# Under-vehicle scanning robot

**Who needs it**
- Guards at gates, ports and event car parks, who check parked cars for hidden objects. A mirror on a pole misses the middle of a car and keeps no record.
- We build security equipment in small series. Our dealers demonstrate it, stock spares and do the repairs.

**What it is**
- A battery-powered robot on wheels. It drives under a parked car by remote control and records a colour image of the underside.

**Use**
- Passes under cars with 130 mm of ground clearance.
- Images the whole width of a 1.7 m car in one pass.
- Turns round in a gap 0.8 m wide, travels at 1 m/s and crosses 20 mm cable covers.
- Shows the operator live views ahead and upward, also in the dark, from 50 m away.
- Runs 6 hours on a charge at a mean draw of 40 W.
- Charges from our 22.2 V lithium-ion chargers.
- A control on the robot stops the wheels even if its software hangs.

**Size, load and weather**
- At most 650 mm long and 400 mm wide, to fit its carrying case.
- At most 13 kg, so that one person can lift it.
- Withstands 300 N on top when someone leans on it, 150 N on either end, and 100 N on its highest point if it is overturned.
- Works outdoors from -20 to 40 °C, in spray and puddles. It is never hosed down or submerged.

**Making, price and service**
- 120 robots a year.
- Factory cost of 4,500 dollars at most, including tools.
- A dealer can change a wheel, a drive or the battery with hand tools.
- We have a general workshop, and regular suppliers of castings, extrusions, machined parts, rubber, sheet metal, plastics (moulded or printed), circuit boards and finishes.

---

## What a car 130 mm up leaves us

Height rules the layout. I put the hull's underside at 23 mm, the deck's top at 104 and the highest sensor at 115. If the tyres sink by 2 mm, 21 mm remain, only 1 more than a cable cover's height.

I budget 11.4 kg, which is 112 N, or 28 N a wheel. The worst wheel load is a person's 300 N and the whole robot on one wheel: 412 N.

## Where the lens sits, and how the robot turns

| Choice | Taken | Rejected | Why it loses |
|---|---|---|---|
| Scan lens | in a low tail, glass at 73 mm | on the deck, at about 105 | 25 mm below a low car instead of 57 |
| Steering | four driven, fixed wheels | steered front axle, 35° of lock | needs a circle of about 1.3 m; we have 0.8 |
| Wheel support | own bearing pair | wheel on the gearbox shaft | 412 N, against roughly 100 N for such a gearbox (estimate) |
| End housings | moulded | printed | about 420 dollars a robot against 270 with tools (estimates) |
| Middle hull | bent sheet | moulded | another large tool, for walls that a press brake makes without one |

The lens looks up at y = 263, measured back from the robot's middle. The tyres end at 184 and the antennas stand at about 316, so nothing crosses its line of view. A line camera suits this: travel supplies the second dimension, and only a strip needs light.

The lidar stands on the nose. The lower edge of its optics is at 109 mm, above both deck (104) and tyres (108). Front camera, lamps and range sensor look level at 62 mm. A second camera looks up through the deck, with a small LED on each side of its lens.

## Four equal wheel drives

- **Turning on the spot.** At a friction of 0.8, each tyre drags sideways with at most 22 N, 130 mm from the middle. The drive force acts at 161.5 mm, so it is at most 18 N; times the 54 mm radius, that is 1.0 N m.
- **A square 20 mm edge.** Both front wheels together need 28 N x 42 mm = 1.2 N m each. One alone bears up to half the robot and needs 2.4, more than the motor's peak. Either way, grip alone would take a friction of 1.2, so the other wheels must push. The diagonal one, at its peak, adds 37 N x 34 mm = 1.3 N m, which leaves 1.1.
- **Motor.** 40 W at 4,500 rpm is 0.085 N m. Through 19:1 at 81% it gives 1.3 N m rated; the peak is 2 N m.
- **Speed.** 219 rpm on 22.2 V with a 108 mm wheel is 1.24 m/s.
- **Bearings.** Two 6902 stand 9 mm apart, with the wheel's middle 14 mm outside the outer one. That one carries 412 x 23/9 = 1,050 N, against 2,250 N static.
- **Axle.** 412 N x 14 mm on a 15 mm journal is 17 MPa.

An axle locked to the gearbox shaft would put one shaft in four bearings. At an estimated 5,000 N/mm, an offset of 0.05 mm already loads the gearbox with 250 N. Opposed motors end only 10 mm apart, so a long coupling doesn't fit either. I use an Oldham coupling inside the motor cup: lugs on a hub and on the axle's head, and an acetal disc between them. The gearbox shaft passes through the disc.

The 2.5 mm side wall is clamped between the bearing housing's 58 mm flange and the cup's 56 mm flange. A 12 mm hexagon drives the rim, and one M5 screw holds it. The tyre is filled with foam and has no air to lose.

The lidar's head turns on its own small motor and carries no outside load in use.

## A dry hull from folded sheet

The tub is 280 x 390 mm, in 2.5 mm aluminium. Steel of the same thickness for tub and deck would add about 4 kg and break the 13 kg limit. Two cross members stiffen the tub and hold the battery between them. Side pods widen it between the wheels.

The deck closes on a foam gasket, squeezed from 3 to 2 mm. Four pillars bear its middle, and four posts draw its ends down. Standoffs in the floor are closed below, and countersunk screws have sealing rings.

## The tail as an optical bench

One flat plate closes the tail from below. It carries the line camera, on a mount that two pilot pins locate, and two aluminium bars that hold the lamps. Lens and lamps are thus set up on the bench before the tail is closed. The ten LEDs and their resistors take 0.6 A at 12 V, or 7 W, which the bars lead into the plate.

## Pieces, materials and processes

| Pieces | Material | Process, and what it asks |
|---|---|---|
| Tub, pods, deck, rails, battery bridge | 5052-H32, 2 to 2.5 mm | laser and bend; inside radius equals thickness |
| Cross members, tail plate, panel carrier, nameplate | 5052-H32 | laser, flat |
| Front and rear housings | PC-ABS, 3.5 mm wall | moulded; drafted walls, thin ribs. The front needs no slides, the rear three |
| Bearing housings, motor cups, rims, spacers | 6061-T6 | turned; holes and openings drilled or milled |
| Lamp bars, camera mount | 6061-T6 | milled |
| Heat spreader | 6061-T6 | cut from plate, tapped |
| Axles, coupling hubs, hub bosses, side studs | stainless 303 | turned; lugs milled |
| Deck pillars and posts | stainless 303 | sawn hexagon bar, tapped |
| Seal sleeves | stainless 420 | turned, hardened, ground |
| Coupling discs | acetal | turned, slots milled |
| Tyres | natural rubber | moulded |
| Windows and dark panels | acrylic | laser |
| Gaskets, pads, tyre inserts | foam | cut from sheet |
| Circuit boards | FR4 | etched and soldered |

At 120 a year only the housings and tyres get moulds. Gearmotors, bearings, seals, cameras, lens, lidar, radio, processor and battery are bought.

## Battery, stop and wiring

Our chargers set six cells in series. A 12 Ah pack holds 266 Wh, or 6.7 hours at 40 W.

The deck button latches and has two contacts. Opening either drops a hard-wired run line, and the drivers short the motor windings. Software can apply this brake but can't release it.

Thirty-eight leads run inside, mostly with power on the right and data on the left. Two grommets and a window lead into the tail; a notch in the front wall leads into the nose. The deck's three leads hang in coils, so it can be lifted before they are unplugged. Two antennas stand behind the tail for the 50 m link.

## Assembly and service

1. Weld and coat the tub; press in its nuts and standoffs.
2. Build nose and tail on the bench, and screw each on with six M4 screws from inside the tub.
3. Fit the floor's boards, then the drives: cup and motor from inside, bearing housing from outside.
4. Fit battery, bridge and harness, then the wheels.
5. Close the deck.

One screw frees a wheel, and four more part its bearing housing from the motor cup. Eight screws free the deck, and four nuts the battery's bridge.

## Check against the brief

Two changes called for below, under 6 hours and stop, aren't drawn yet in the model that follows. They hold up the release.

- **130 mm clearance:** met on a level floor, 115 mm high. With the front wheels on a 20 mm cover the lidar rises to about 141, so covers can't be crossed under the lowest cars. Whether they must be is a question for the buyer.
- **Case:** met, 579 x 363 mm as drawn; room for brakes may widen it to 400.
- **13 kg:** met on the 11.4 kg budget, to be confirmed by weighing. The brakes and the wider hull aren't in it, and must fit in the other 1.6 kg.
- **0.8 m gap:** met; the tail's corners sweep 0.70 m, or 0.72 with a hull 400 mm wide.
- **1 m/s:** met at 22.2 V, with 1.24 m/s; about 1.0 at 18 V, when the pack is nearly empty.
- **20 mm cover:** to be tested, for grip, tyre sink and a slanting approach.
- **Full width in one pass:** to be tested. At 130 mm clearance, a sill 850 mm from the middle is seen at under 4°, and a pixel there spans about 20 mm. This is the price of one low lens, and it stays open: if the buyer finds 20 mm too coarse, each side needs a camera of its own.
- **Live views, 50 m link:** to be tested. The operator's tablet isn't part of this design; who supplies it is still to be agreed. Under a low car the scan lamps don't serve the upward camera: past the deck's rear edge, their light crosses it 104 + 138 x 32/61 = 176 mm up, above a car's floor at 130. So it has two LEDs of its own, 18.5 mm to each side and fed by its USB lead. Each shines through a separate opening, whose edge is 4.9 mm out and 3 mm up, and lights 29 x 4.9/3 = 47 mm round itself on that floor; the two overlap above the lens. At a quarter watt, or about 8 candela (estimate), each still gives 200 lux 0.2 m up. Their glare in the camera's window has to be tested.
- **6 hours at 40 W:** 6.7 on paper, or 6.6 if the upward camera's LEDs add their 0.5 W throughout; missed in the cold or with an aged pack. A loss of a tenth already misses it, and -20 °C or age takes more. The pack needs larger cells: 5 Ah each would give 333 Wh, and what remains of that in the cold has to be worked out.
- **22.2 V chargers:** met in voltage. The input takes 3 A, so the chargers' current and plug are to be confirmed.
- **Stop:** missed on a slope, otherwise to be tested. There is no friction brake, so the robot can creep on a slope, and it may roll once the supplies are cut 5 s later. The drives need spring-applied brakes that let go only while the run line is up, and a hull widened to 400 mm at most, as opposed motors leave them only 10 mm. Their number and torque have to be worked out; on a new, warm pack of 5 Ah cells, 6 hours leave them 333/6 - 40 - 0.5 = 15 W, with the upward camera's LEDs lit.
- **300, 150 and 100 N:** the wheel bearings hold on paper; deck, housings and lidar are to be tested.
- **Weather:** to be tested. Gaskets and seals are meant for spray, not for a hose. -20 to 40 °C isn't shown: the closed hull's inside temperature at 40 W in the sun has to be calculated, and every bought part's range checked.
- **Hand tools:** met, but the deck must come off for the battery or a gearmotor.
- **4,500 dollars:** not costed. Tool-free sheet parts, four equal drives and moulded housings serve it, but release needs suppliers' quotes for parts and tools.

Two more weak spots: the long tail touches where the slope changes by more than about 8°, and solid corners in the mouldings, up to 6.9 mm thick, may show sink marks. I have to ask the buyer for the steepest ramp, and the moulder which corners to core, before the tools are cut.

design.py (build123d, millimetres) builds the pieces and their assembly, and ends with product, the parts list, where each made piece names the folder of its shop programs. Its other words: bodies: what moves as one, the first standing still; joins: how the copies of a body hold; joints: a tree, each at 0 in the pose drawn; rolls: how it runs on the floor; cables: drawn only; order: each copy with the way it comes from, and how far; show: about six seconds of the product at work; along: threaded on before the wire is fixed; yearly: how many are made in a year; spec: the ratings, loads, sizes and flows of such a product; drives: what moves each axis. Part 1 of 4:

FILE: design.py
"""Under-vehicle scanning robot: four driven wheels, skid steering, a line camera in the tail. The nose points to -y."""
import math

from build123d import *


SIDES = (-1, 1)
UP = (Align.CENTER, Align.CENTER, Align.MIN)
DOWN = (Align.CENTER, Align.CENTER, Align.MAX)
CLEAR = {2: 2.4, 3: 3.4, 4: 4.5, 5: 5.5}  # clearance holes, ISO 273
PITCH = {2: 0.4, 3: 0.5, 4: 0.7, 5: 0.8}
DRILL_POINT = 0.3  # the cone of a 118 degree drill, in diameters
CLINCH_HOLE = {3: 4.2, 4: 5.4, 5: 6.4}
SINK = {2: 4.6, 3: 6.8}  # countersinks, ISO 10642
INSERTS = {2: (3, 4), 3: (4, 5), 4: (5, 6)}  # heat-set inserts: hole and length; the knurl, 0.4 larger, melts in
HEX_STANDOFFS, HEX_STANDOFF_TAP = {3: (5.5, 6), 4: (7, 8)}, 10  # male-female standoffs: across flats and stud; depth of the female thread
PANEL_CORD, PANEL_GROOVE = 1, (1.25, 0.8)  # O-ring under a panel part's flange, and its groove: squeezed 20%, filled to 79%


def four(x, y):
    return [(i * x, j * y) for i in SIDES for j in SIDES]


def both(*spots):
    """The spots and their mirror images across the robot's middle plane."""
    return [(side * x, y) for x, y in spots for side in SIDES]


# ---- Stance
WHEEL_D, WHEEL_W = 108, 35
AXLE_Y, AXLE_Z, WHEEL_X = 130, WHEEL_D / 2, 161.5

# ---- Deck
DECK_Z, DECK_T = 104, 2
DECK_UNDER = DECK_Z - DECK_T
DECK_X, DECK_FRONT, DECK_REAR, DECK_CORNER_R = 141, -215, 202, 5
WING_X, WING_Y, WING_ANGLE, WING_ROOT_R = 180, 68, 32, 20
SKIRT_Z = 45
NOTCH_X, NOTCH_Y, NOTCH_R = 22, -173, 18
PANEL_W, PANEL_L, PANEL_R, PANEL_Y = 53, 119, 5, 17.5
CARRIER_LAP = 8
TOP_CAMERA_Y = 64
NAMEPLATE_W, NAMEPLATE_L, NAMEPLATE_T, NAMEPLATE_Y = 86, 33, 1, -83
NAMEPLATE_HOLES = four(38.5, 12)
FRONT_ROW_Y, GAUGE_X, BUTTON_X = -195, -85, 85  # gauge, lidar and button stand in one row
GAUGE_W, GAUGE_L, GAUGE_CUT = 46, 26, (43, 23)
LCD_W, LCD_L, LCD_AT = 29, 10, (-2, -3)
BUTTON_D, BUTTON_HOLE = 19, 19.2
GASKET_T, GASKET_SEAT, GASKET_W, GASKET_INSET = 3, 2, 5.5, 0.4  # soft foam, free and squeezed, when it presses with 25 kPa
PILLARS, PILLAR_AF, PILLAR_TAP = four(52, 87), 8, 12  # the middle of the deck rests on them
POSTS, POST_RELIEF = four(50, 181), (6, 2)  # they draw the deck's ends down on the gasket; the counterbore clears a weld stud's flange
RAIL_X, RAIL_Z, RAIL_TAPER, RAIL_PLAY = 113, 81, 3, 0.3  # inner edge, lower edge, lead-in at each end, and play in the tub
RAIL_STUDS, RAIL_STUD_HOLE = [(122, y) for y in (-184, -60, 60, 184)], 6.5
DECK_SCREWS = both((77, 89))  # y and z in each side wall, between tyre and pod; countersunk, so that they leave the rail no play

# ---- Tub
SHEET = 2.5  # thickness of tub, pods and cross members, and inside bend radius of tub and pods
TUB_X, TUB_Y, TUB_TOP = 140, 195, DECK_UNDER - GASKET_SEAT
TUB_Z = 23  # the tyres sink by up to 2, and it still clears a 20 mm obstacle; every head in the underside is flush
TAIL_BEVEL = 0.8  # under the tail's end; the nose's lip is rounded
FLOOR_Z = TUB_Z + SHEET
TUB_RELIEF, TUB_CORNER_GAP = 1.5, 0.3
TUB_NOTCH_X, TUB_NOTCH_Z = 109, 54  # the way into the nose, and the room under the button
POD_Z = 41.5
POD_INSET, POD_GAP = 1, 1  # the pod's walls stand back from the skirt's ends and from its inner face
POD_TAB_Z, POD_TAB_L, POD_TAB_PLAY = 70, 12, 0.2  # a tab on each of its walls enters a slot in the tub
SIDE_STUD_Y, SIDE_STUD_Z, SIDE_STUD_D, SIDE_STUD_L, SIDE_STUD_R, SIDE_STUD_THREAD = 45, 36.5, 8, 40, 1.5, 7
STUD_RELIEF, STUD_KEY, STUD_KEY_DEPTH, STUD_PILOT_DEPTH = (3.8, 1.5), 4, 4, 6
END_SCREWS = both((117, 84), (117, 52), (58, 48))  # x and z, each 20 or more from the side wall and above the standoffs
END_PINS, END_PIN_D, END_PIN_L, END_PIN_HOLE = both((117, 68)), 5, 4, 5.5  # locate nose and tail
END_GASKET_X, END_GASKET_Z, END_GASKET_W, GROOVE_PLAY = 137, 30.5, 4.5, 0.5
GROMMETS = both((86.5, 56))  # x and z
PLUG_WINDOW = (44, 22, 5)  # in the rear wall, for the line camera's plugs
TRIM_WALL, TRIM_LEG, NOTCH_TRIM_L, NOTCH_TRIM_X = 1.2, 6, 36, 83
GROMMET_HOLE, GROMMET_BORE, GROMMET_D, GROMMET_LIP = 30, 24, 35, 2.2
CROSS_Y, CROSS_TOP, CROSS_LUG = 99, 68, (24, 12)  # the lug in the middle lifts the controller's leads over the others
CROSS_PLAY, CROSS_CORNER = 0.5, 4  # to each side wall, and the chamfer that clears the tub's bend
CROSS_TAB_X, CROSS_TAB_L, CROSS_TAB_PLAY = 90, 12, 0.2  # two tabs enter slots in the floor
CROSS_HOLES, CROSS_HOLE_D = [(x, z) for x, z in END_SCREWS if z < CROSS_TOP], 16  # a driver passes through them to the housings' screws

# ---- Both end housings
WALL, RIB_T, BOSS_D = 3.5, 2, {2: 7, 3: 8, 4: 9}  # ribs and bosses at their free ends
RIB_TIP, CORE_DEPTH = 1.1, 3  # a deep rib grows from this to 0.6 of the wall; a blind core goes so many diameters deep
DRAFT, RIB_DRAFT, BOSS_DRAFT = 0.75, 0.5, 0.6  # degrees
SHUT_DRAFT = 3  # degrees, at the edges where the mould's halves shut on each other
CORNER_R, ROOT_R = WALL / 2, RIB_T / 2  # inside corners between walls, and at the root of a rib

# ---- Nose
NOSE_X, NOSE_Y, NOSE_KNEE, NOSE_LEAN = 176.5, -258, 41, 33
NOSE_BACK = -TUB_Y - GASKET_SEAT  # only its six standoffs touch the tub
NOSE_TOP = TUB_TOP + 0.2  # at its back; the draft brings the gasket's land down to the tub's top
NOSE_STANDOFFS, SOCKET_D = [20 if z > 60 else 40 for _, z in END_SCREWS], 12  # they keep its bosses short; room for the socket that drives them
NOSE_FLOOR, NOSE_LIP = END_GASKET_Z + END_GASKET_W / 2, 2.6  # the middle of its floor, and the side walls under it at their back
FACET_X, FACET_SWEEP = 120, 13.5
SHOULDER_R, EDGE_R, NOSE_EDGE_R = 10, 1.5, 2.5
NOSE_PLANE = Plane((0, NOSE_Y, NOSE_KNEE), x_dir=(1, 0, 0), z_dir=(0, -math.cos(math.radians(NOSE_LEAN)), math.sin(math.radians(NOSE_LEAN))))
VISOR_L, VISOR_W, VISOR_UP, VISOR_SINK = 205, 36, 25.5, 1.8
SIGHT_Z = 62  # camera, lamps and range sensor look level at this height
PORT_X, RANGE_X, PORT_Y, PORT_D, PORT_HOLE = 89.5, 36, -241.5, 10, 10.5
PORT_SEAT_D, PORT_SLOT, PORT_BOSS_D, PORT_GRIP = 13, (13.8, 18), 17, 8
PORT_WASHER, PORT_WASHER_SEAT = (PORT_D, 12.5, 1), 0.8  # rubber, under each head: free and squeezed
PORT_PLACES = (-PORT_X, PORT_X, RANGE_X)
EYE_W, EYE_L, EYE_R = 36, 26, 5
CAMERA_Y, EYE_TUNNEL = -229, (31, 17, 2.5)
NOSE_SENSOR_UP = 59
WELL_X, WELL_Y = 62, -209  # from here outward the nose is open under the deck, for gauge and button
TONGUE_X, TONGUE_Y, TONGUE_RIB_T, TONGUE_RIB_H, TONGUE_R = 32.5, -164, 2.5, 16, 0.8  # carries the lidar
PANEL_T, WINDOW_T, WINDOW_PLAY, WINDOW_LEDGE = 2, 1.5, 0.4, 2.5
SENSOR_WINDOW = (20, 13, 2.5)
SENSOR_SNOUT = (9, 5, 1)
SENSOR_FLANGE, SENSOR_TAIL = (24, 12, 2), (10, 5, 6)
CAMERA_FLANGE, CAMERA_BODY, CAMERA_HOLES = (54, 26, 4), (32, 26, 16), four(23, 8)
FRONT_LENS, TOP_LENS = (14, 6), (8, 1.5)  # diameter and length
CAMERA_LEDS, CAMERA_LED, LED_HOLE, LED_WINDOW = both((18.5, 0)), (3, 3, 1.5), 6.5, (9, 9, 2.5)  # beside the upward lens, each under its own pane, which keeps their glare from the camera's
LIDAR_TOP, LIDAR_CAP_D, LIDAR_HEAD_D, LIDAR_HOLE, LIDAR_BLADES = 115, 38, 35, 40, 8
LIDAR_CAP_T, LIDAR_SCAN_Z, LIDAR_EYE_D = 1.8, 111, 4  # sender and receiver lie wholly above the tyres, and look 0.5 to 2 degrees upward
LIDAR_BASE_D, LIDAR_BASE_H, LIDAR_EAR_T, LIDAR_COLLAR_D = 38, 21, 6, 41
LIDAR_EARS = [(25.5 * math.cos(math.radians(a)), 25.5 * math.sin(math.radians(a))) for a in (20, 90, 160)]

# ---- Tail
TAIL_X, TAIL_Y, TAIL_TOP = 180, 302, 72
TAIL_Z = TUB_Z
WEDGE_TOP_Y, WEDGE_FOOT_Y, WEDGE_FOOT_Z = 204, 240, 47
POCKET_Y, POCKET_LIP, RIB_X, TAIL_BLEND_R, BLEND_STOP = 289, 29, 160, 6, 2
SCOOP, SCOOP_DEPTH, SCOOP_R = [(232, 52), (206, 89), (206, 30)], 20, 1.2
SCOOP_WALL, SCOOP_FLOOR_R = 2, 0.8  # its floor and its front wall at their foot, thin as ribs; round that floor
SCOOP_FIELD, SCOOP_FIELD_H = (25, 17.5), 0.6  # on its lower face; it runs on to the pocket's floor
SCAN_Y, TAIL_SENSOR_Y = 263, 289
SCAN_HOLE, SCAN_RING, SCAN_SINK = 31, 35, 1
TOP_WINDOW, TOP_LAMP_X, TOP_LEDS = (86, 22, 3), 66, (-28, 0, 28)
SIDE_WINDOW, SIDE_LAMP_UP, SIDE_LEDS, SIDE_ANGLE = (52, 30, 2.5), 31, (-13, 13), 45
ANTENNA_X, ANTENNA_Y, ANTENNA_Z, ANTENNA_TOP, ANTENNA_D = 104, 316, 38, 88, 10
SMA_D, SMA_HOLE = 6.35, 6.5  # SMA bulkhead, 1/4-36 UNS
CHARGE_AT, CHARGE_HOLE = (-60, 40), 12.2  # GX12 socket
TAIL_INSIDE_R = 1.2  # its outer edges are tight, so a larger one would leave a lump in each corner
PLATE_TOP = TAIL_Z + SHEET
TAIL_RIM, PLATE_PLAY, PLATE_GASKET_W = 1.3, 0.5, 3.5  # round the plate's seat
TAIL_WINDOWS, TAIL_WINDOW_Z = [(0, 80)] + both((86.5, 36)), (37.5, 76)  # in the wall against the tub: middle and width; sill and lintel
CHANNELS, CHANNEL_W, CHANNEL_DEPTH, CHANNEL_WALL = sorted({x for x, _ in END_SCREWS}), 14, 12, 2.5  # in that wall, round the bosses
CHANNEL_Z, CHANNEL_TOP = 40, [(0, 96.5), (7, 96.4), (CHANNEL_DEPTH, 89.8)]  # depth and height of its top, which follows the wedge's wall
TAIL_BOSSES = [(x, 205) for x in CHANNELS] + both((168.5, 220), (168.5, 286))  # where the housing is low, so that they are short
TAIL_STANDOFFS, TAIL_STANDOFF_L = both((35, 288.5)), 30  # where it is high
TAIL_SCREWS = TAIL_BOSSES + TAIL_STANDOFFS
TAIL_SEATS = [(x, y, PLATE_TOP) for x, y in TAIL_BOSSES] + [(x, y, PLATE_TOP + TAIL_STANDOFF_L) for x, y in TAIL_STANDOFFS]
SEAT_PILOT, SEAT_DEPTH = 3.5, 7  # the seats of its inserts are cored so small and drilled in a jig: shrinkage would shift them from the plate's holes
LAMP_SINK, LAMP_BOARD_Y, REFLECTOR_D, REFLECTOR_H = 11.5, (-21, 10), 18, 6
TOP_BOARD_L, TOP_BOARD_HOLES = 80, [(-14, 0), (14, 0)]
SIDE_BOARD_L, SIDE_BOARD_HOLES = 44, [(0, -4.5), (0, 4.5)]
BAR_X, BAR_T, BAR_TOE, BAR_FEET = 26, 16, 3, (34, 134)
BAR_WINDOWS, BAR_WINDOW_Z, BAR_WINDOW_H, BAR_WINDOW_R = [(57, 30), (102, 44)], 40, 20, 5.5  # middle and length
BAR_TAP = 7  # depth of its M3 threads
LINE_CAMERA, LINE_CAMERA_Y = (44, 36, 29), 240
C_MOUNT_D, C_MOUNT_L = 25.4, 4  # C-mount, 1 inch x 32
LENS_D, LENS_GLASS_D, LENS_COLLAR_D, LENS_COLLAR_Z = 30, 20, 37, TAIL_TOP - WALL - GASKET_SEAT
LENS_CUBE, SWIVEL_BORE, SWIVEL_D, SWIVEL_L, SWIVEL_SCREW_D = 27, 21, 28, 7, 2.5
MOUNT_L, MOUNT_T, MOUNT_Y, MOUNT_SINK = 74, 8, 241, (6.5, 3.5)
OPTIC_Z = PLATE_TOP + MOUNT_T + LINE_CAMERA[2] / 2
MOUNT_CAMERA_HOLES, MOUNT_FEET, MOUNT_PINS = both((14, -30), (14, -8)), both((15, 10), (15, 30)), [(0, -19), (0, 20)]
DOWEL_D, DOWEL_L, DOWEL_SEAT, DOWEL_SLIP = 3, 10, 2.98, 3.1
PILOT_L, PILOT_HOLE = 8, 3.5  # self-clinching pilot pins, which close their holes in the plate

# ---- Wheel; z runs outward from the wheel's middle plane
RIM_D, RIM_SEAT_D, RIM_BORE, RIM_EDGE, RIM_LIP, RIM_CROWN = 84, 82, 79, 16.5, 1.5, 18
HUB_D, HUB_BACK, WEB_BACK = 36, 3, 11
RECESS_D, RECESS_Z = 29, 11
SPOKES, OPENING, OPENING_R, OPENING_FILLETS = 5, [(20, 8), (40, 15)], 39.4, (7, 3)
SLIT, SLIT_R, SLIT_FLOOR = [(14, 0), (34, 4)], 1.25, 13.5
HEX_AF, HEX_PLAY = 12, 0.06  # 12 mm wheel hexagon
CAP_D, CAP_L, CAP_FLANGE_D, CAP_FLANGE_T, CAP_BORE, CAP_FLOOR = 14, 9, 20, 1, 9, 3.5
TYRE_WALL, TREAD_T, TYRE_SHOULDER, FOAM_W = 2.5, 2.9, 5.5, 25
GROOVE_Z, GROOVE_W, TREAD_DEPTH = 2.2, 1.6, 1.2
SIDEWALL_RINGS, SIDEWALL_RING = (45.2, 47.6), (0.8, 0.4)
SIPES, SIPE_W, SIPE = 32, 2, [(-7.5, 5), (-1, 9), (5, 17)]  # three points of its arc: along the tread, and across it

# ---- Wheel drive; z runs outward from the tub wall's outer face, x points up
MOTOR_D, GEARBOX_L, MOTOR_L, ENCODER_L, MOTOR_FACE = 36, 33, 60, 14, -28
MOTOR_PILOT, MOTOR_PCD, SHAFT_D, SHAFT_FLAT, SHAFT_L = 22, 28, 8, 7, 20  # the usual face of a 36 mm planetary gearbox
CUP_D, CUP_FLOOR, CUP_FLANGE_D, CUP_FLANGE_T, KEY_HOLE = 42, 5, 56, 7, 6
CUP_FLAT = 25  # below the axis; it clears the tub's bend
SPIGOT_D, SPIGOT_L, SPIGOT_PLAY, DRIVE_PCD = 35, 7, 0.04, 48
DRIVE_DOWEL, DRIVE_DOWEL_OUT = (DRIVE_PCD / 2, 0), 5.5  # clocks housing, wall and cup
FLANGE_D, FLANGE_T, SNOUT_D, SNOUT_L, SHOULDER_BORE = 58, 5, 38, 23, 25
BEARING_BORE, BEARING_D, BEARING_W, BEARING_Z, SPACER_L = 15, 28, 7, -5, 2  # 6902
INNER_RING_D, OUTER_RING_BORE, RING_EDGE = 19.2, 23.8, 0.3
CLIP_Z = BEARING_Z + 2 * BEARING_W + SPACER_L
BORE_GROOVE = (29.4, 1.3)  # DIN 472
SEAL_BORE, SEAL_D, SEAL_W, SEAL_SEAT, SEAL_LEAD_IN = 20, 30, 7, 7.5, 2  # DIN 3760
ORING_BORE, ORING_CORD, ORING_GROOVE = 38, 1.5, (2, 1.15)
JOURNAL_D, SLEEVE_SEAT_D = BEARING_BORE + 0.01, BEARING_BORE - 0.06  # k6; beyond the bearings the axle is smaller, and they slide over it
AXLE_HEAD_D, AXLE_FACE, AXLE_NECK, ABUTMENT_D, AXLE_RECESS, AXLE_TAP = 20, -8, -7, 18, 1.5, 14
# Oldham coupling: two lugs on its hub, and two across them on the axle, slide in the disc's slots
LUG_W, LUG_H, LUG_PLAY, LUG_LEAD_IN = 5, 6, 0.06, 0.8  # widths are gauged: slots +-0.02, lugs +-0.01
DISC_D, DISC_T, DISC_SLOT_L, DISC_SLOT_R, DISC_GAP = 32, 6, 25, 2, 0.5  # the gap lies at each of its faces
SHAFT_ROOM = SHAFT_D + 1  # in disc and axle, so that neither touches the gearbox's shaft
COUPLING_L, SET_SCREW_Z, SET_SCREW_D, SET_SCREW_L = 9.5, -19.5, 5, 6  # the hub without its lugs, and its screw
COUPLING_FACE = AXLE_FACE - DISC_T - 2 * DISC_GAP
COUPLING_BACK, COUPLING_END, AXLE_END = COUPLING_FACE - COUPLING_L, COUPLING_FACE + LUG_H, AXLE_FACE - LUG_H
COUPLING_BORE, ORING_MIDDLE = SHAFT_D + 0.03, ORING_BORE + ORING_CORD
INNER_SPACER, OUTER_SPACER = (BEARING_BORE + 0.1, ABUTMENT_D), (SHOULDER_BORE, BEARING_D - 0.1)
DRIVE_HOLES, MOTOR_HOLES = [four(pcd / 2 * math.cos(math.radians(45)), pcd / 2 * math.sin(math.radians(45))) for pcd in (DRIVE_PCD, MOTOR_PCD)]
SLEEVE_END = WHEEL_X - TUB_X + HUB_BACK
HEX_FROM = SLEEVE_END - 0.5  # so the wheel's screw clamps rim, sleeve and inner rings against the axle's shoulder
HEX_TO = WHEEL_X - TUB_X + RECESS_Z - 0.5

# ---- Battery and boards
BATTERY, PAD, PAD_SEAT, END_PAD = (80, 194, 44), (76, 92, 3), 2, (40, 20, 3)
STRAP_Y, STRAP_W, STRAP_T, STRAP_RISE = 72, 14, 0.8, 6
BATTERY_Z = FLOOR_Z + PAD_SEAT
BRIDGE_T, BRIDGE_L, BRIDGE_X, BRIDGE_FOOT_X, BRIDGE_STUDS, BRIDGE_HOLE = 2, 100, 41, 60, four(53, 30), 5
BRIDGE_UNDER = BATTERY_Z + BATTERY[2] + PAD_SEAT
PCB_T, PCB_R, PCB_HOLE, STANDOFF_L, SHORT_STANDOFF_L = 1.6, 3, 3.2, 12, 8
BLIND_THREAD = {STANDOFF_L: 5, SHORT_STANDOFF_L: 4}  # depth in the floor's closed standoffs
BOARD_Z, DRIVER_Z, CONTROLLER_Z = TUB_Z + STANDOFF_L, TUB_Z + SHORT_STANDOFF_L, BRIDGE_UNDER + SHORT_STANDOFF_L
POWER_AT, POWER_SIZE, POWER_HOLES = (-96, 0), (70, 150), four(31, 71) + both((31, 0))
DRIVER_Y, DRIVER_SIZE, DRIVER_HOLES = 168, (170, 39), four(81, 14.5) + four(36, 14.5)
DRIVER_NOTCHES, DRIVER_NOTCH_W = [(x, y - DRIVER_Y) for x, y in POSTS if y > 0], 13  # for the deck's posts
DRIVER_CHIPS, DRIVER_CHIP, DRIVER_PAD_W = both((68, 2)), (5, 7, 1), 20  # under each chip a pad leads its heat into the tub's floor
DRIVER_SINK, DRIVER_SINK_BASE, DRIVER_FINS, DRIVER_FIN_T = (9, 9, 5), 1.2, 5, 0.8  # on top of each chip
CONTROLLER_SIZE, CONTROLLER_HOLES = (68, 84), four(30, 38)
PROCESSOR_AT, PROCESSOR_SIZE, PROCESSOR_HOLES = (96, -50), (70, 86), four(31, 39)
RADIO_AT, RADIO_SIZE, RADIO_HOLES = (96, 72), (70, 42), four(31, 17)
SPREADER, SPREADER_HOLES, CHIP, THERMAL_PAD_T = (50, 62, 6), [(0, -24), (0, 24)], (28, 28, 2), 2
FLOOR_STANDOFFS = [(at[0] + x, at[1] + y) for at, holes in ((POWER_AT, POWER_HOLES), (PROCESSOR_AT, PROCESSOR_HOLES), (RADIO_AT, RADIO_HOLES)) for x, y in holes]
DRIVER_STANDOFFS = [(x, end * DRIVER_Y + y) for end in SIDES for x, y in DRIVER_HOLES]
SPREADER_SCREWS = [(PROCESSOR_AT[0] + x, PROCESSOR_AT[1] + y) for x, y in SPREADER_HOLES]
FLOOR_SCREWS = PILLARS + POSTS + SPREADER_SCREWS

# ---- Tie points
TIE_W, TIE_T, TIE_HEAD = 2.5, 1, (3.5, 4.5, 4)
BUNDLES = {"small": 4, "middle": 7, "large": 9.5}  # each tie is pulled tight on its leads; they are drawn in three sizes
SADDLE, SADDLE_ROOF, SADDLE_SLOT = 5.5, 1, (3, 1.2)  # it takes the tie either way
EDGE_CLIP, EDGE_CLIP_H = (10, 9), 5  # length and legs; the saddle's top above the sheet's edge
TIE_MOUNT, TIE_MOUNT_H = (13, 1.2), 3.5  # side and thickness of its foot; the saddle's top

# ---- Service loops in the tail: how far out each lead is laid before it turns back to its socket
CHARGE_LOOP_X, SWITCH_LOOP_X, ANTENNA_LOOP_X = -116, 85, 145
CHARGE_TURN = 13.5  # room for one bend of the charging lead

# ---- Sockets on the boards, in each board's own frame
ZH_H, PH_H, XH_H, VH_H, XT_H, PH_SIDE_H = 4.5, 6, 7, 9.4, 10.7, 2.6  # mouths of JST ZH, PH, XH, VH and XT30 sockets above the board
POWER_SOCKETS = {"battery": (25, 52), "rear drive": (-24, 50), "front drive": (-24, -50), "charge": (-21, 68), "right lamps": (-11, 68), "left lamps": (-2, 68),
                 "line camera": (8.5, 68), "radio": (19, 68), "gauge": (-21, -68), "right nose lamp": (-12, -68), "left nose lamp": (-3, -68), "button": (8, -68),
                 "processor": (21, -68), "controller": (28, -18)}
DRIVER_SOCKETS = {"bus": (0, -13), "can": (22, 14.5)}
DRIVER_PHASES, DRIVER_HALLS = both((68, -13)), both((22, -15))
CONTROLLER_SOCKETS = {"front can": (-19, -42), "lidar": (-5, -42), "range": (6, -42), "nose switch": (18, -42), "rear can": (19, 42), "power": (-34, -18),
                      "processor": (34, -15), "tail switch": (34, 20)}  # side entry, at the edge
TOP_LAMP_SOCKETS, SIDE_LAMP_SOCKET = both((25, LAMP_BOARD_Y[0])), (0, LAMP_BOARD_Y[0])  # side entry, at the edge


# ======== Shared sketches and planes

def bend_section(t):
    """A right-angled bend of inside radius t. It starts at the origin, on the sheet's outer face, and turns from +x to +y."""
    with BuildSketch() as section:
        with Locations((0, 2 * t)):
            Circle(2 * t)
            Circle(t, mode=Mode.SUBTRACT)
        Rectangle(2 * t, 2 * t, align=Align.MIN, mode=Mode.INTERSECT)
    return section.sketch


def facing(origin, x, y):
    """The plane at origin whose sketch axes are x and y."""
    return Plane(origin, x_dir=x, z_dir=Vector(x).cross(Vector(y)))


def across(y):
    """The upright plane at y, with sketch axes x and z; it looks forward."""
    return facing((0, y, 0), (1, 0, 0), (0, 0, 1))


def mirrored(*half):
    """The corners of a symmetric outline, from those of its right half."""
    return [*half, *[(-x, y) for x, y in reversed(half)]]


def near(vertices, *spots):
    return [v for v in vertices if any(math.hypot(v.X - x, v.Y - y) < 0.01 for x, y in spots)]


def sharp_edges(body, hollow=False):
    """A body's sharp outer edges, or the sharp corners in its hollows."""
    normals = {}
    for face in body.faces():
        for edge in face.edges():
            normals.setdefault(edge, []).append(face.normal_at(edge @ 0.5))
    steps = {edge: n[0] - n[-1] for edge, n in normals.items() if n[0].get_angle(n[-1]) > 40}
    return [edge for edge, step in steps.items() if any(solid.is_inside(edge @ 0.5 + 0.02 * step) for solid in body.solids()) == hollow]


def at_plane(plane, x=0, y=0, z=0):
    return Plane(plane.location * Pos(x, y, z))


def slope_plane(side):
    """The middle of a side lamp's window, with x along the slope."""
    c, s = math.cos(math.radians(SIDE_ANGLE)), math.sin(math.radians(SIDE_ANGLE))
    return Plane((side * (TAIL_X - SIDE_LAMP_UP * c), SCAN_Y, POCKET_LIP + SIDE_LAMP_UP * s), x_dir=(c, 0, -side * s), z_dir=(side * s, 0, c))


def top_plane(x, y):
    return Plane((x, y, TAIL_TOP))


def level(x, y):
    """The upright plane through a spot on the nose's line of sight; it looks forward."""
    return at_plane(across(y), x, SIGHT_Z)


def wall_face(end):
    """The outer face of the tub's front or rear wall, looking into the housing."""
    return facing((0, end * TUB_Y, 0), (-end, 0, 0), (0, 0, 1))


def end_view(half, r=0, rounded=1):
    """A symmetric outline as seen from ahead; its last corners on each side are rounded."""
    with BuildSketch() as view:
        Polygon(*mirrored(*half), align=None)
        if r:
            fillet(near(view.vertices(), *both(*half[-rounded:])), r)
    return view.sketch


def lean(length, angle=DRAFT):
    """How far a drafted face stands back after that length."""
    return length * math.tan(math.radians(angle))


def end_gasket_outline(play=0):
    """A U on the tub's end wall; its two ends meet the deck's gasket."""
    outer, low, wide = END_GASKET_X + play, END_GASKET_Z - play, END_GASKET_W + 2 * play
    with BuildSketch() as outline:
        add(end_view([(outer, low), (outer, TUB_TOP)]))
        add(end_view([(outer - wide, low + wide), (outer - wide, TUB_TOP)]), mode=Mode.SUBTRACT)
        fillet(near(outline.vertices(), *both((outer, low))), wide + 1)
        fillet(near(outline.vertices(), *both((outer - wide, low + wide))), 1)
    return outline.sketch


def boss(d, length, pilot=None):
    """Takes a heat-set insert in its free end, at z = 0, and is cored beyond it for the melt and the screw's tip; with a pilot, the seat is still to be drilled."""
    bore, seat = pilot or INSERTS[d][0], INSERTS[d][1]
    core, neck = min(length, CORE_DEPTH * bore), pilot or bore - 0.4
    with BuildPart() as part:
        Cone(BOSS_D[d] / 2, BOSS_D[d] / 2 + lean(length, BOSS_DRAFT), length, align=UP)
        add(turned((0, 0), (bore, 0), (bore, seat), (neck, seat + 1), (neck - 2 * lean(core - seat - 1, BOSS_DRAFT), core), (0, core)), mode=Mode.SUBTRACT)
    return part.part


def locating_pin(length):
    """Two crossed ribs, which leave no lump behind the wall. z = 0 lies on the tub."""
    r = END_PIN_D / 2
    with BuildPart() as rib:
        with BuildSketch(Plane.XY.offset(length)):
            Rectangle(2 * END_PIN_D, RIB_TIP + 2 * lean(length - GASKET_SEAT, RIB_DRAFT))
        extrude(amount=-length - END_PIN_L, taper=RIB_DRAFT)
        with BuildSketch(Plane.XZ):
            Polygon(*mirrored((r - 1, -END_PIN_L), (r, -SHEET), (r + lean(length + SHEET, BOSS_DRAFT), length)), align=None)
        extrude(amount=r, both=True, mode=Mode.INTERSECT)
    with BuildPart() as pin:
        with PolarLocations(0, 2, angular_range=180):
            add(rib.part)
    return pin.part


def end_bosses(end, length, standoffs=(0,) * len(END_SCREWS)):
    """The six bosses of a housing, which reach so far into it from the tub."""
    return [wall_face(end).location * Location((x, z, back), (0, 0, -90)) * boss(4, length - back) for (x, z), back in zip(END_SCREWS, standoffs)]


def end_pins(end, length):
    pin = locating_pin(length)
    return [wall_face(end).location * Pos(x, z) * pin for x, z in END_PINS]


def sunk_holes(spots, z=0):
    """The room of M3 countersunk screws that go up through a floor whose underside lies at z."""
    cone = (SINK[3] - CLEAR[3]) / 2
    hole = turned((0, 0), (SINK[3], 0), (CLEAR[3], cone), (CLEAR[3], SHEET), (0, SHEET))
    return [Pos(x, y, z) * hole for x, y in spots]


def rebate(plane, outline, depth, pull):
    """A hollow in that plane; an edge that would overhang is relieved along the mould's pull."""
    floor = plane.offset(-depth) * outline
    with BuildPart() as cutter:
        extrude(floor, amount=depth + 1)
        extrude(floor, amount=(depth + 1) / plane.z_dir.dot(Vector(pull)), dir=pull)
    return cutter.part


def window_cutter(plane, size, pull=(0, 0, 1), opening=None):
    """The rebate of a bonded pane in that plane, and the opening behind it."""
    w, l, r = size
    with BuildPart() as cutter:
        add(rebate(plane, with_play(size), WINDOW_T, pull))
        if opening:
            add(rebate(plane, with_play(opening), WALL, pull))
        else:
            ledge = plane.offset(-WINDOW_T) * with_play((w - 2 * WINDOW_LEDGE, l - 2 * WINDOW_LEDGE, 1))
            extrude(ledge, amount=WALL / plane.z_dir.dot(Vector(pull)), dir=-Vector(pull))
    return cutter.part


def with_play(size):
    """The hole for a rounded rectangle."""
    w, l, r = size
    with BuildSketch() as hole:
        RectangleRounded(w + 2 * WINDOW_PLAY, l + 2 * WINDOW_PLAY, r + WINDOW_PLAY)
    return hole.sketch


def flat_piece(w, l, r, t, holes=(), d=0):
    """A rounded rectangle cut from sheet."""
    with BuildPart() as piece:
        with BuildSketch():
            RectangleRounded(w, l, r)
            if holes:
                with Locations(*holes):
                    Circle(d / 2, mode=Mode.SUBTRACT)
        extrude(amount=t)
    return piece.part


def turned(*corners):
    """A turned piece from its half section, given as (diameter, z)."""
    with BuildPart() as piece:
        with BuildSketch(Plane.XZ):
            Polygon(*[(d / 2, z) for d, z in corners], align=None)
        revolve(axis=Axis.Z)
    return piece.part


def ring(bore, outside, low, high):
    return turned((bore, low), (outside, low), (outside, high), (bore, high))


# ======== Chassis

def make_tub():
    """The four corner seams and the tabs' slots are welded shut; they are drawn as the brake leaves them"""
    flat_x, flat_y, wall_z = TUB_X - 2 * SHEET, TUB_Y - 2 * SHEET, TUB_Z + 2 * SHEET
    with BuildPart() as tub:
        with BuildSketch(Plane.XY.offset(TUB_Z)):
            Rectangle(2 * flat_x, 2 * flat_y)
            with Locations(*FLOOR_STANDOFFS, *DRIVER_STANDOFFS):
                Circle(CLINCH_HOLE[3] / 2, mode=Mode.SUBTRACT)
            with Locations(*BRIDGE_STUDS):
                Circle(2, mode=Mode.SUBTRACT)
            with Locations(*four(CROSS_TAB_X, CROSS_Y + SHEET / 2)):
                Rectangle(CROSS_TAB_L + 2 * CROSS_TAB_PLAY, SHEET + 2 * CROSS_TAB_PLAY, mode=Mode.SUBTRACT)
        extrude(amount=SHEET)
        add(sunk_holes(FLOOR_SCREWS, TUB_Z), mode=Mode.SUBTRACT)
        for side in SIDES:  # side walls, which carry the drives
            with BuildSketch(facing((side * flat_x, 0, TUB_Z), (side, 0, 0), (0, 0, 1))):
                add(bend_section(SHEET))
            extrude(amount=flat_y, both=True)
            with BuildSketch(facing((side * (TUB_X - SHEET), 0, 0), (0, side, 0), (0, 0, 1))):
                Polygon(*mirrored((flat_y, wall_z), (flat_y, wall_z + TUB_RELIEF), (TUB_Y, wall_z + TUB_RELIEF), (TUB_Y, TUB_TOP)), align=None)
                with Locations(*both((AXLE_Y, AXLE_Z))):
                    Circle(SPIGOT_D / 2 + 0.15, mode=Mode.SUBTRACT)
                    with Locations(*DRIVE_HOLES):
                        Circle(CLEAR[4] / 2, mode=Mode.SUBTRACT)
                    with Locations(DRIVE_DOWEL[::-1]):
                        Circle(CLEAR[3] / 2, mode=Mode.SUBTRACT)
                with Locations(*both((WING_Y - POD_INSET - SHEET / 2, POD_TAB_Z))):
                    Rectangle(SHEET + 2 * POD_TAB_PLAY, POD_TAB_L + 2 * POD_TAB_PLAY, mode=Mode.SUBTRACT)
                with Locations(*both((SIDE_STUD_Y, SIDE_STUD_Z))):
                    Circle(CLINCH_HOLE[5] / 2, mode=Mode.SUBTRACT)
            extrude(amount=SHEET)
        with Locations(*DECK_FIXINGS):
            CounterSinkHole(CLEAR[3] / 2, SINK[3] / 2, SHEET, 90)
        wide = TUB_X - SHEET - TUB_CORNER_GAP
        for end in SIDES:  # end walls, which carry nose and tail
            with BuildSketch(facing((0, end * flat_y, TUB_Z), (0, end, 0), (0, 0, 1))):
                add(bend_section(SHEET))
            extrude(amount=flat_x, both=True)
            with BuildSketch(across(end * TUB_Y + (SHEET if end < 0 else 0))):
                Polygon(*mirrored((flat_x, wall_z), (flat_x, wall_z + TUB_RELIEF), (wide, wall_z + TUB_RELIEF), (wide, TUB_TOP)), align=None)
                if end < 0:
                    with Locations((0, TUB_NOTCH_Z)):
                        RectangleRounded(2 * TUB_NOTCH_X, TUB_TOP, 8, align=(Align.CENTER, Align.MIN), mode=Mode.SUBTRACT)
                else:
                    with Locations(*GROMMETS):
                        Circle(GROMMET_HOLE / 2, mode=Mode.SUBTRACT)
                    with Locations((0, OPTIC_Z)):
                        RectangleRounded(*PLUG_WINDOW, mode=Mode.SUBTRACT)
                with Locations(*END_SCREWS):
                    Circle(CLEAR[4] / 2, mode=Mode.SUBTRACT)
                with Locations(*END_PINS):
                    Circle(END_PIN_HOLE / 2, mode=Mode.SUBTRACT)
            extrude(amount=SHEET)
    return tub.part


def make_corner_seal():
    """Sealant that fills the relief where two of the tub's bends meet, wiped flush with both."""
    r = 2 * SHEET
    with BuildSketch() as section:
        Circle(r)
        Rectangle(r, TUB_RELIEF, align=Align.MIN)
        with Locations((0, TUB_RELIEF)):
            Rectangle(r, r + TUB_RELIEF, align=(Align.MIN, Align.MAX), mode=Mode.INTERSECT)
    with BuildPart() as seal:
        extrude(Plane.XZ * section.sketch, amount=r, dir=(0, 1, 0))
        extrude(Plane.YZ * section.sketch, amount=r, dir=(1, 0, 0), mode=Mode.INTERSECT)
    return seal.part


def make_end_gasket():
    """Sticks on the tub's end wall; nose or tail squeezes it by a third."""
    with BuildPart() as gasket:
        extrude(end_gasket_outline(), amount=GASKET_T, dir=(0, 0, 1))
    return gasket.part


def make_side_pod():
    """The floor and the two walls that widen the tub between the wheels; the deck's skirt closes it. The origin lies on the tub's wall."""
    t, wide, high = SHEET, WING_Y - POD_INSET, TUB_TOP - POD_Z
    with BuildPart() as pod:
        with BuildSketch(Plane.YZ) as channel:
            Polygon(*mirrored((wide, 0), (wide, high), (wide - t, high), (wide - t, t)), align=None)
            fillet(near(channel.vertices(), *both((wide - t, t))), t)
            fillet(near(channel.vertices(), *both((wide, 0))), 2 * t)
        extrude(amount=WING_X - DECK_T - POD_GAP - TUB_X)
        with BuildSketch():  # the floor runs on under the skirt
            Rectangle(WING_X - POD_GAP - TUB_X, 2 * (wide - 2 * t), align=(Align.MIN, Align.CENTER))
        extrude(amount=t)
        with Locations(*[(0, side * (wide - t / 2), POD_TAB_Z - POD_Z) for side in SIDES]):  # they end short of the wall's inner face, and the slots are welded shut
            Box(t - 0.5, t, POD_TAB_L, align=(Align.MAX, Align.CENTER, Align.CENTER))
    return pod.part


def make_cross_member():
    """A flat web across the tub, as seen from ahead. Its tabs end short of the floor's underside, where their slots are welded shut."""
    end, (lug_w, lug_h) = TUB_X - SHEET - CROSS_PLAY, CROSS_LUG
    with BuildPart() as member:
        with BuildSketch() as web:
            Polygon(*mirrored((end, FLOOR_Z), (end, CROSS_TOP), (lug_w / 2, CROSS_TOP), (lug_w / 2, CROSS_TOP + lug_h)), align=None)
            chamfer(web.vertices().group_by(Axis.Y)[0], CROSS_CORNER)
            fillet(near(web.vertices(), *both((lug_w / 2, CROSS_TOP), (lug_w / 2, CROSS_TOP + lug_h))), 4)
            with Locations(*both((CROSS_TAB_X, FLOOR_Z))):
                Rectangle(CROSS_TAB_L, SHEET - 0.5, align=(Align.CENTER, Align.MAX))
            with Locations(*CROSS_HOLES):
                Circle(CROSS_HOLE_D / 2, mode=Mode.SUBTRACT)
        extrude(amount=SHEET)
    return member.part


def stud_section():
    """From the threaded end to the shoulder."""
    return [(4, -SIDE_STUD_THREAD), (5, 0.5 - SIDE_STUD_THREAD), (5, 0), (SIDE_STUD_D, 0)]


def make_side_stud():
    """Guards the pod's floor and the skirt's edge, and stands 1 clear of the floor. A hexagon socket in its end takes the key."""
    with BuildPart() as stud:
        add(turned((0, -SIDE_STUD_THREAD), *stud_section(), (SIDE_STUD_D, SIDE_STUD_L), (0, SIDE_STUD_L)))
        fillet(stud.edges().filter_by(GeomType.CIRCLE).group_by(Axis.Z)[-1], SIDE_STUD_R)
        add(ring(STUD_RELIEF[0], SIDE_STUD_D, -STUD_RELIEF[1], 0), mode=Mode.SUBTRACT)
        with Locations((0, 0, SIDE_STUD_L)):
            Hole(STUD_KEY / 2, STUD_PILOT_DEPTH)
        with BuildSketch(Plane.XY.offset(SIDE_STUD_L)):
            RegularPolygon(STUD_KEY / 2, 6, major_radius=False)
        extrude(amount=-STUD_KEY_DEPTH, mode=Mode.SUBTRACT)
    return stud.part


def make_battery_bridge():
    t, high = BRIDGE_T, BRIDGE_UNDER - FLOOR_Z
    with BuildPart() as bridge:
        with BuildSketch(Plane.XZ) as hat:
            Polygon(*mirrored((BRIDGE_X, high), (BRIDGE_X, 0), (BRIDGE_FOOT_X, 0), (BRIDGE_FOOT_X, t), (BRIDGE_X + t, t), (BRIDGE_X + t, high + t)), align=None)
            fillet(near(hat.vertices(), *both((BRIDGE_X, high), (BRIDGE_X + t, t))), t)
            fillet(near(hat.vertices(), *both((BRIDGE_X, 0), (BRIDGE_X + t, high + t))), 2 * t)
        extrude(amount=BRIDGE_L / 2, both=True)
        with Locations(*BRIDGE_STUDS):
            Hole(BRIDGE_HOLE / 2)
        with Locations(*CONTROLLER_HOLES):
            Hole(CLINCH_HOLE[3] / 2)
    return bridge.part


def make_battery_pad():
    return flat_piece(*PAD[:2], 4, PAD[2])


def make_battery_end_pad():
    """Soft foam, 25 kPa at this squeeze: each presses with 20 N, and the pack lifts out with 35 N."""
    return flat_piece(*END_PAD[:2], 4, END_PAD[2])


def make_heat_spreader():
    return flat_piece(*SPREADER[:2], 5, SPREADER[2], SPREADER_HOLES, 3)


# ======== Deck

def deck_outline(wings=True):
    edge = WING_X - 2 * DECK_T
    corner_y = DECK_FRONT + (DECK_X - FACET_X) * FACET_SWEEP / (NOSE_X - FACET_X)  # parallel to the nose's facets
    root = WING_Y + (edge - DECK_X) * math.tan(math.radians(WING_ANGLE))
    wing = [(DECK_X, -root), (edge, -WING_Y), (edge, WING_Y), (DECK_X, root)] if wings else []
    with BuildSketch() as outline:
        Polygon(*mirrored((NOTCH_X, NOTCH_Y), (NOTCH_X, DECK_FRONT), (FACET_X, DECK_FRONT), (DECK_X, corner_y), *wing, (DECK_X, DECK_REAR)), align=None)
        fillet(near(outline.vertices(), *four(DECK_X, root), *both((FACET_X, DECK_FRONT))), WING_ROOT_R)
        fillet(near(outline.vertices(), *both((DECK_X, DECK_REAR), (DECK_X, corner_y))), DECK_CORNER_R)
        fillet(near(outline.vertices(), *both((NOTCH_X, DECK_FRONT))), NOTCH_R)
        fillet(near(outline.vertices(), *both((NOTCH_X, NOTCH_Y))), 1.5)
    return outline.sketch


def make_deck():
    """The origin lies on the underside."""
    with BuildPart() as deck:
        with BuildSketch():
            add(deck_outline())
            with Locations((0, PANEL_Y)):
                RectangleRounded(PANEL_W + 2 * WINDOW_PLAY, PANEL_L + 2 * WINDOW_PLAY, PANEL_R + WINDOW_PLAY, mode=Mode.SUBTRACT)
            with Locations(*[(x, NAMEPLATE_Y + y) for x, y in NAMEPLATE_HOLES]):
                Circle(CLINCH_HOLE[3] / 2, mode=Mode.SUBTRACT)
            with Locations((GAUGE_X, FRONT_ROW_Y)):
                RectangleRounded(GAUGE_CUT[0] + 0.4, GAUGE_CUT[1] + 0.4, 1, mode=Mode.SUBTRACT)
            with Locations((BUTTON_X, FRONT_ROW_Y)):
                Circle(BUTTON_HOLE / 2, mode=Mode.SUBTRACT)
        extrude(amount=DECK_T)
        for side in SIDES:  # skirts
            with BuildSketch(facing((side * (WING_X - 2 * DECK_T), 0, DECK_T), (side, 0, 0), (0, 0, -1))):
                add(bend_section(DECK_T))
            extrude(amount=WING_Y, both=True)
            with Locations((side * (WING_X - DECK_T / 2), 0, -DECK_T)):
                Box(DECK_T, 2 * WING_Y, DECK_UNDER - DECK_T - SKIRT_Z, align=DOWN)
    return deck.part

def make_deck_gasket():
    """Sticks under the deck; the tub's walls and the housings squeeze it by a third."""
    with BuildPart() as gasket:
        with BuildSketch():
            add(deck_outline(wings=False))
            offset(amount=-GASKET_INSET)
        extrude(amount=-GASKET_T)
        with BuildSketch():
            add(deck_outline(wings=False))
            offset(amount=-GASKET_INSET - GASKET_W)
        extrude(amount=-GASKET_T, mode=Mode.SUBTRACT)
        with BuildSketch():  # narrower beside the rails
            Rectangle(2 * (TUB_X - SHEET - RAIL_PLAY), 2 * (TUB_Y - SHEET))
            with Locations((0, -TUB_Y)):
                Rectangle(2 * RAIL_X, TUB_Y, mode=Mode.SUBTRACT)
        extrude(amount=-GASKET_T, mode=Mode.SUBTRACT)
    return gasket.part


def make_deck_rail():
    """An angle under the deck that drops inside the tub's walls and locates it. Its large holes let it be set to the tub on a shim; z = 0 is its upper leg's underside."""
    face, end, under = TUB_X - SHEET - RAIL_PLAY, TUB_Y - SHEET - RAIL_PLAY, DECK_UNDER - SHEET
    with BuildPart() as rail:
        with BuildSketch():
            with Locations((RAIL_X, 0)):
                Rectangle(face - 2 * SHEET - RAIL_X, 2 * end, align=(Align.MIN, Align.CENTER))
            with Locations(*RAIL_STUDS):
                Circle(RAIL_STUD_HOLE / 2, mode=Mode.SUBTRACT)
        extrude(amount=SHEET)
        with BuildSketch(facing((face - 2 * SHEET, 0, SHEET), (1, 0, 0), (0, 0, -1))):
            add(bend_section(SHEET))
        extrude(amount=end, both=True)
        with BuildSketch(facing((face - SHEET, 0, -under), (0, 1, 0), (0, 0, 1))):
            Polygon(*mirrored((end - RAIL_TAPER, RAIL_Z), (end, RAIL_Z + 3 * RAIL_TAPER), (end, under - SHEET)), align=None)
            with Locations(*DECK_SCREWS):
                Circle(CLINCH_HOLE[3] / 2, mode=Mode.SUBTRACT)
            with Locations(*both((AXLE_Y, AXLE_Z))):  # clears the motor cups
                Circle(CUP_FLANGE_D / 2 + 2, mode=Mode.SUBTRACT)
        extrude(amount=SHEET)
    return rail.part


def make_deck_pillar():
    """Stays on the tub's floor when the deck is lifted."""
    with BuildPart() as pillar:
        with BuildSketch():
            RegularPolygon(PILLAR_AF / 2, 6, major_radius=False)
        extrude(amount=DECK_UNDER - FLOOR_Z)
        with Locations(Rot(180, 0, 0)):
            Hole(1.5, PILLAR_TAP)
    return pillar.part


def make_deck_post():
    """A pillar that is screwed onto a stud under the deck, and lifts out with it. Its screw draws it down on the tub's floor, which sets the gasket's squeeze."""
    with BuildPart() as post:
        add(make_deck_pillar())
        with Locations((0, 0, DECK_UNDER - FLOOR_Z)):
            CounterBoreHole(2, POST_RELIEF[0] / 2, POST_RELIEF[1], PILLAR_TAP)
    return post.part


def make_centre_panel():
    with BuildPart() as panel:
        with BuildSketch():
            RectangleRounded(PANEL_W, PANEL_L, PANEL_R)
            with Locations((0, TOP_CAMERA_Y - PANEL_Y)):
                add(with_play(SENSOR_WINDOW), mode=Mode.SUBTRACT)
            with Locations(*[(x, y + TOP_CAMERA_Y - PANEL_Y) for x, y in CAMERA_LEDS]):
                add(with_play(LED_WINDOW), mode=Mode.SUBTRACT)
        extrude(amount=PANEL_T)
    return panel.part


def make_panel_carrier():
    """The camera is screwed to it from below, into four M2 threads."""
    with BuildPart() as carrier:
        add(flat_piece(PANEL_W + 2 * CARRIER_LAP, PANEL_L + 2 * CARRIER_LAP, 6, SHEET, [(0, TOP_CAMERA_Y - PANEL_Y)], TOP_LENS[0] + 1))
        with Locations(*[(x, y + TOP_CAMERA_Y - PANEL_Y) for x, y in CAMERA_HOLES]):
            Hole(1)
        with Locations(*[(x, y + TOP_CAMERA_Y - PANEL_Y) for x, y in CAMERA_LEDS]):
            Hole(LED_HOLE / 2)
    return carrier.part


def make_nameplate():
    return flat_piece(NAMEPLATE_W, NAMEPLATE_L, 3, NAMEPLATE_T, NAMEPLATE_HOLES, CLEAR[3])


def make_sensor_window():
    return flat_piece(*SENSOR_WINDOW, WINDOW_T)


def make_led_window():
    return flat_piece(*LED_WINDOW, WINDOW_T)


def make_switch_panel():
    """A reflective switch's snout passes through it and ends flush, so no pane throws the switch's own light back."""
    with BuildPart() as panel:
        with BuildSketch():
            RectangleRounded(*SENSOR_WINDOW)
            add(with_play(SENSOR_SNOUT), mode=Mode.SUBTRACT)
        extrude(amount=WINDOW_T)
    return panel.part


# ======== Nose

def nose_outline(inset, z, back):
    """The nose in plan at height z, where its face stands so far back."""
    front = NOSE_Y + inset + back
    with BuildSketch(Plane.XY.offset(z)) as outline:
        Polygon(*mirrored((FACET_X, front), (NOSE_X + 1, front + FACET_SWEEP), (NOSE_X + 1, NOSE_BACK)), align=None)
    return outline.sketch


def nose_body(inset):
    """The faceted nose, or with an inset the room inside it, which is open behind and below."""
    knee, low = NOSE_KNEE - inset * math.tan(math.radians(NOSE_LEAN) / 2), TUB_Z - inset
    levels = [(low, 0), (knee, 0), (NOSE_TOP + 1, (NOSE_TOP + 1 - knee) * math.tan(math.radians(NOSE_LEAN)))]
    with BuildPart() as body:
        loft([nose_outline(inset, z, back) for z, back in levels], ruled=True)
        with BuildSketch(across(NOSE_BACK)):
            add(end_view([(NOSE_X - inset, low), (NOSE_X - inset, NOSE_TOP - inset)], SHOULDER_R - inset))
        extrude(amount=NOSE_BACK - NOSE_Y + 1, taper=DRAFT, mode=Mode.INTERSECT)
        fillet([e for e in body.edges() if e.center().Y < NOSE_BACK - 10], CORNER_R if inset else NOSE_EDGE_R)
    return body.part


def nose_rib(left, low, right, high, rim=NOSE_BACK):
    """Grows from the nose's face toward the tub; the sizes are those of its rim."""
    grow = lean(rim - NOSE_Y, RIB_DRAFT)
    with BuildPart() as rib:
        with BuildSketch(across(NOSE_Y)):
            with Locations(((left + right) / 2, (low + high) / 2)):
                Rectangle(abs(right - left) + 2 * grow, high - low + 2 * grow)
        extrude(amount=NOSE_Y - rim, taper=RIB_DRAFT)
    return rib.part


def nose_hollow():
    """The room under the floor, open below. It narrows toward the face, so that the mould's halves shut on a slope."""
    with BuildPart() as hollow:
        with BuildSketch(across(NOSE_BACK)):
            add(end_view([(NOSE_X - NOSE_LIP, z) for z in (TUB_Z - WALL, NOSE_KNEE)]))
        extrude(amount=NOSE_BACK - NOSE_Y, taper=SHUT_DRAFT)
        extrude(nose_outline(WALL, NOSE_KNEE, 0), amount=NOSE_KNEE, dir=(0, 0, -1), mode=Mode.INTERSECT)
        fillet([e for e in hollow.edges() if e.center().Y < NOSE_BACK - 10 and abs(e.tangent_at().Z) > 0.9], CORNER_R)
        add(nose_rib(-NOSE_X, NOSE_FLOOR - RIB_TIP / 2, NOSE_X, NOSE_KNEE), mode=Mode.SUBTRACT)
        fillet([e for e in hollow.faces().sort_by(Axis.Z)[-1].edges() if e.center().Y < NOSE_BACK - 10], ROOT_R)
    return hollow.part


def nose_wells():
    """The notches in the top for gauge and button; the steel that forms them leans on every side."""
    with BuildPart() as wells:
        with BuildSketch(Plane.XY.offset(NOSE_TOP - WALL - 1)) as outline:
            with Locations(*both(((WELL_X + TUB_NOTCH_X) / 2, NOSE_BACK))):
                Trapezoid(TUB_NOTCH_X - WELL_X, NOSE_BACK - WELL_Y, 90 - SHUT_DRAFT, align=(Align.CENTER, Align.MIN), rotation=180)
            fillet(outline.vertices().group_by(Axis.Y)[0], 2)
        extrude(amount=2 * WALL)
        split(bisect_by=Plane((0, WELL_Y, NOSE_TOP), z_dir=(0, -lean(1, SHUT_DRAFT), 1)), keep=Keep.BOTTOM)
    return wells.part


def nose_room():
    """The room inside. A floor and two partitions close the dry part off, and press on the gasket; the corners outside them drain."""
    inside, partition, half = nose_body(WALL), END_GASKET_X - END_GASKET_W / 2, RIB_TIP / 2
    (outer, _), _, (inner, single) = END_SCREWS[1::2]
    webs = [(partition, NOSE_TOP), (outer, NOSE_TOP), (inner, single)]
    with BuildPart() as room:
        add(inside)
        add(nose_rib(-NOSE_X, 0, NOSE_X, NOSE_FLOOR + half), mode=Mode.SUBTRACT)
        for side in SIDES:
            add([nose_rib(side * x - half, NOSE_FLOOR, side * x + half, high) for x, high in webs], mode=Mode.SUBTRACT)
            add(nose_rib(side * (TONGUE_X - TONGUE_RIB_T), NOSE_TOP - TONGUE_RIB_H, side * TONGUE_X, NOSE_TOP), mode=Mode.SUBTRACT)
        fillet([e for e in sharp_edges(room.part) if e.center().Y < NOSE_BACK - 1], ROOT_R)
        for (x, z), back in zip(END_SCREWS, NOSE_STANDOFFS):
            with Locations(at_plane(wall_face(-1), x, z, back)):
                Cone(SOCKET_D / 2 + lean(back), SOCKET_D / 2, back - GASKET_SEAT, align=DOWN)
                Cylinder(BOSS_D[4] / 2 - 1, NOSE_BACK - NOSE_Y - back, align=UP)  # the webs keep out of the boss's bore
        add(inside, mode=Mode.INTERSECT)
        add(end_bosses(-1, -TUB_Y - NOSE_Y, NOSE_STANDOFFS) + end_pins(-1, -TUB_Y - NOSE_Y), mode=Mode.SUBTRACT)
        with BuildSketch(level(0, CAMERA_Y)):  # the camera's level seat: a tube, and four bosses tied to it
            RectangleRounded(EYE_TUNNEL[0] + 2 * RIB_T, EYE_TUNNEL[1] + 2 * RIB_T, EYE_TUNNEL[2] + RIB_T)
        extrude(amount=CAMERA_Y - NOSE_Y, taper=-DRAFT, mode=Mode.SUBTRACT)
        for x, y in CAMERA_HOLES:
            add(level(0, CAMERA_Y).location * Pos(x, y) * boss(2, CAMERA_Y - NOSE_Y), mode=Mode.SUBTRACT)
            add(nose_rib(0.6 * x, SIGHT_Z + y - RIB_T / 2, 0.9 * x, SIGHT_Z + y + RIB_T / 2, CAMERA_Y), mode=Mode.SUBTRACT)
        with Locations(*[level(x, PORT_Y + PORT_GRIP) for x in PORT_PLACES]):
            Cone(PORT_BOSS_D / 2, PORT_BOSS_D / 2 + lean(3 * PORT_GRIP), 3 * PORT_GRIP, align=UP, mode=Mode.SUBTRACT)
        add([nose_hollow(), nose_wells()])
    return room.part


def nose_skin():
    """The solid nose with all that is sunk into its face."""
    ahead, grow = (0, -1, 0), lean(PORT_GRIP)
    with BuildSketch() as visor:
        SlotOverall(VISOR_L + 2 * WINDOW_PLAY, VISOR_W + 2 * WINDOW_PLAY)
    with BuildPart() as skin:
        add(nose_body(0))
        add(rebate(at_plane(NOSE_PLANE, y=VISOR_UP), visor.sketch, VISOR_SINK, ahead), mode=Mode.SUBTRACT)
        add(window_cutter(at_plane(NOSE_PLANE, y=NOSE_SENSOR_UP), SENSOR_WINDOW, ahead, SENSOR_SNOUT), mode=Mode.SUBTRACT)
        with BuildSketch(level(0, CAMERA_Y)):  # the camera sees 30 degrees below the horizon through it
            RectangleRounded(*EYE_TUNNEL)
        extrude(amount=CAMERA_Y - NOSE_Y, taper=-DRAFT, mode=Mode.SUBTRACT)
        with Locations(*[at_plane(level(0, CAMERA_Y), x, y, CORE_DEPTH * INSERTS[2][0] + RIB_T) for x, y in CAMERA_HOLES if y < 0]):  # its two long bosses are cored from under the panel too
            Cone(INSERTS[2][0] / 2, INSERTS[2][0] / 2 + 2 * grow, 2 * PORT_GRIP, align=UP, mode=Mode.SUBTRACT)
        with Locations(*[level(x, PORT_Y + PORT_WASHER_SEAT) for x in PORT_PLACES]):
            Cone(PORT_SEAT_D / 2 + grow, PORT_SEAT_D / 2, PORT_GRIP, align=DOWN)
            Cone(PORT_SEAT_D / 2, PORT_SEAT_D / 2 + grow, PORT_GRIP, align=UP, mode=Mode.SUBTRACT)
            Cone(PORT_HOLE / 2 - grow, PORT_HOLE / 2, PORT_GRIP, align=DOWN, mode=Mode.SUBTRACT)
    return skin.part


LIDAR_SCREWS = [(x, FRONT_ROW_Y + y, NOSE_TOP - lean(FRONT_ROW_Y + y - NOSE_BACK, RIB_DRAFT)) for x, y in LIDAR_EARS]


def front_moulding():
    """Open toward the tub, from where the camera and the lidar go in."""
    with BuildPart() as ends:
        add(end_pins(-1, -TUB_Y - NOSE_Y))
        split(bisect_by=across(NOSE_BACK), keep=Keep.BOTTOM)
    with BuildPart() as nose:
        add(nose_skin())
        add(nose_room(), mode=Mode.SUBTRACT)
        add(ends.part)
        with BuildSketch(across(NOSE_BACK)) as tongue:  # the lidar's tongue, a channel
            inside, low = TONGUE_X - TONGUE_RIB_T, NOSE_TOP - TONGUE_RIB_H
            add(end_view([(inside, NOSE_TOP - WALL), (inside, low), (TONGUE_X, low), (TONGUE_X, NOSE_TOP)]))
            fillet(near(tongue.vertices(), *both((inside, NOSE_TOP - WALL))), TONGUE_R)
        extrude(amount=TONGUE_Y - NOSE_BACK, dir=(0, 1, 0), taper=RIB_DRAFT)
        with Locations(*[(x, y, NOSE_TOP - WALL) for x, y, _ in LIDAR_SCREWS]):  # three level seats
            Cylinder(SINK[3] / 2, 1, align=UP)
    return nose.part


def make_front_housing():
    with BuildPart() as nose:
        add(front_moulding())
        with Locations((0, FRONT_ROW_Y, NOSE_TOP)):
            Hole(LIDAR_HOLE / 2, WALL + 1)
        with Locations(*LIDAR_SCREWS):
            CounterSinkHole(CLEAR[3] / 2, SINK[3] / 2, WALL + 1, 90)
    return nose.part


def make_nose_panel():
    with BuildPart() as panel:
        with BuildSketch():
            SlotOverall(VISOR_L, VISOR_W)
            add(with_play((EYE_W, EYE_L, EYE_R)), mode=Mode.SUBTRACT)
            with Locations(*[(x, 0) for x in PORT_PLACES]):  # the level ports cross it aslant
                SlotOverall(*PORT_SLOT[::-1], rotation=90, mode=Mode.SUBTRACT)
        extrude(amount=WINDOW_T)
    return panel.part


def make_lidar_collar():
    """Foam round the lidar's base; the hole in the nose squeezes it by a third."""
    return ring(LIDAR_BASE_D, LIDAR_COLLAR_D, 0, GASKET_T)
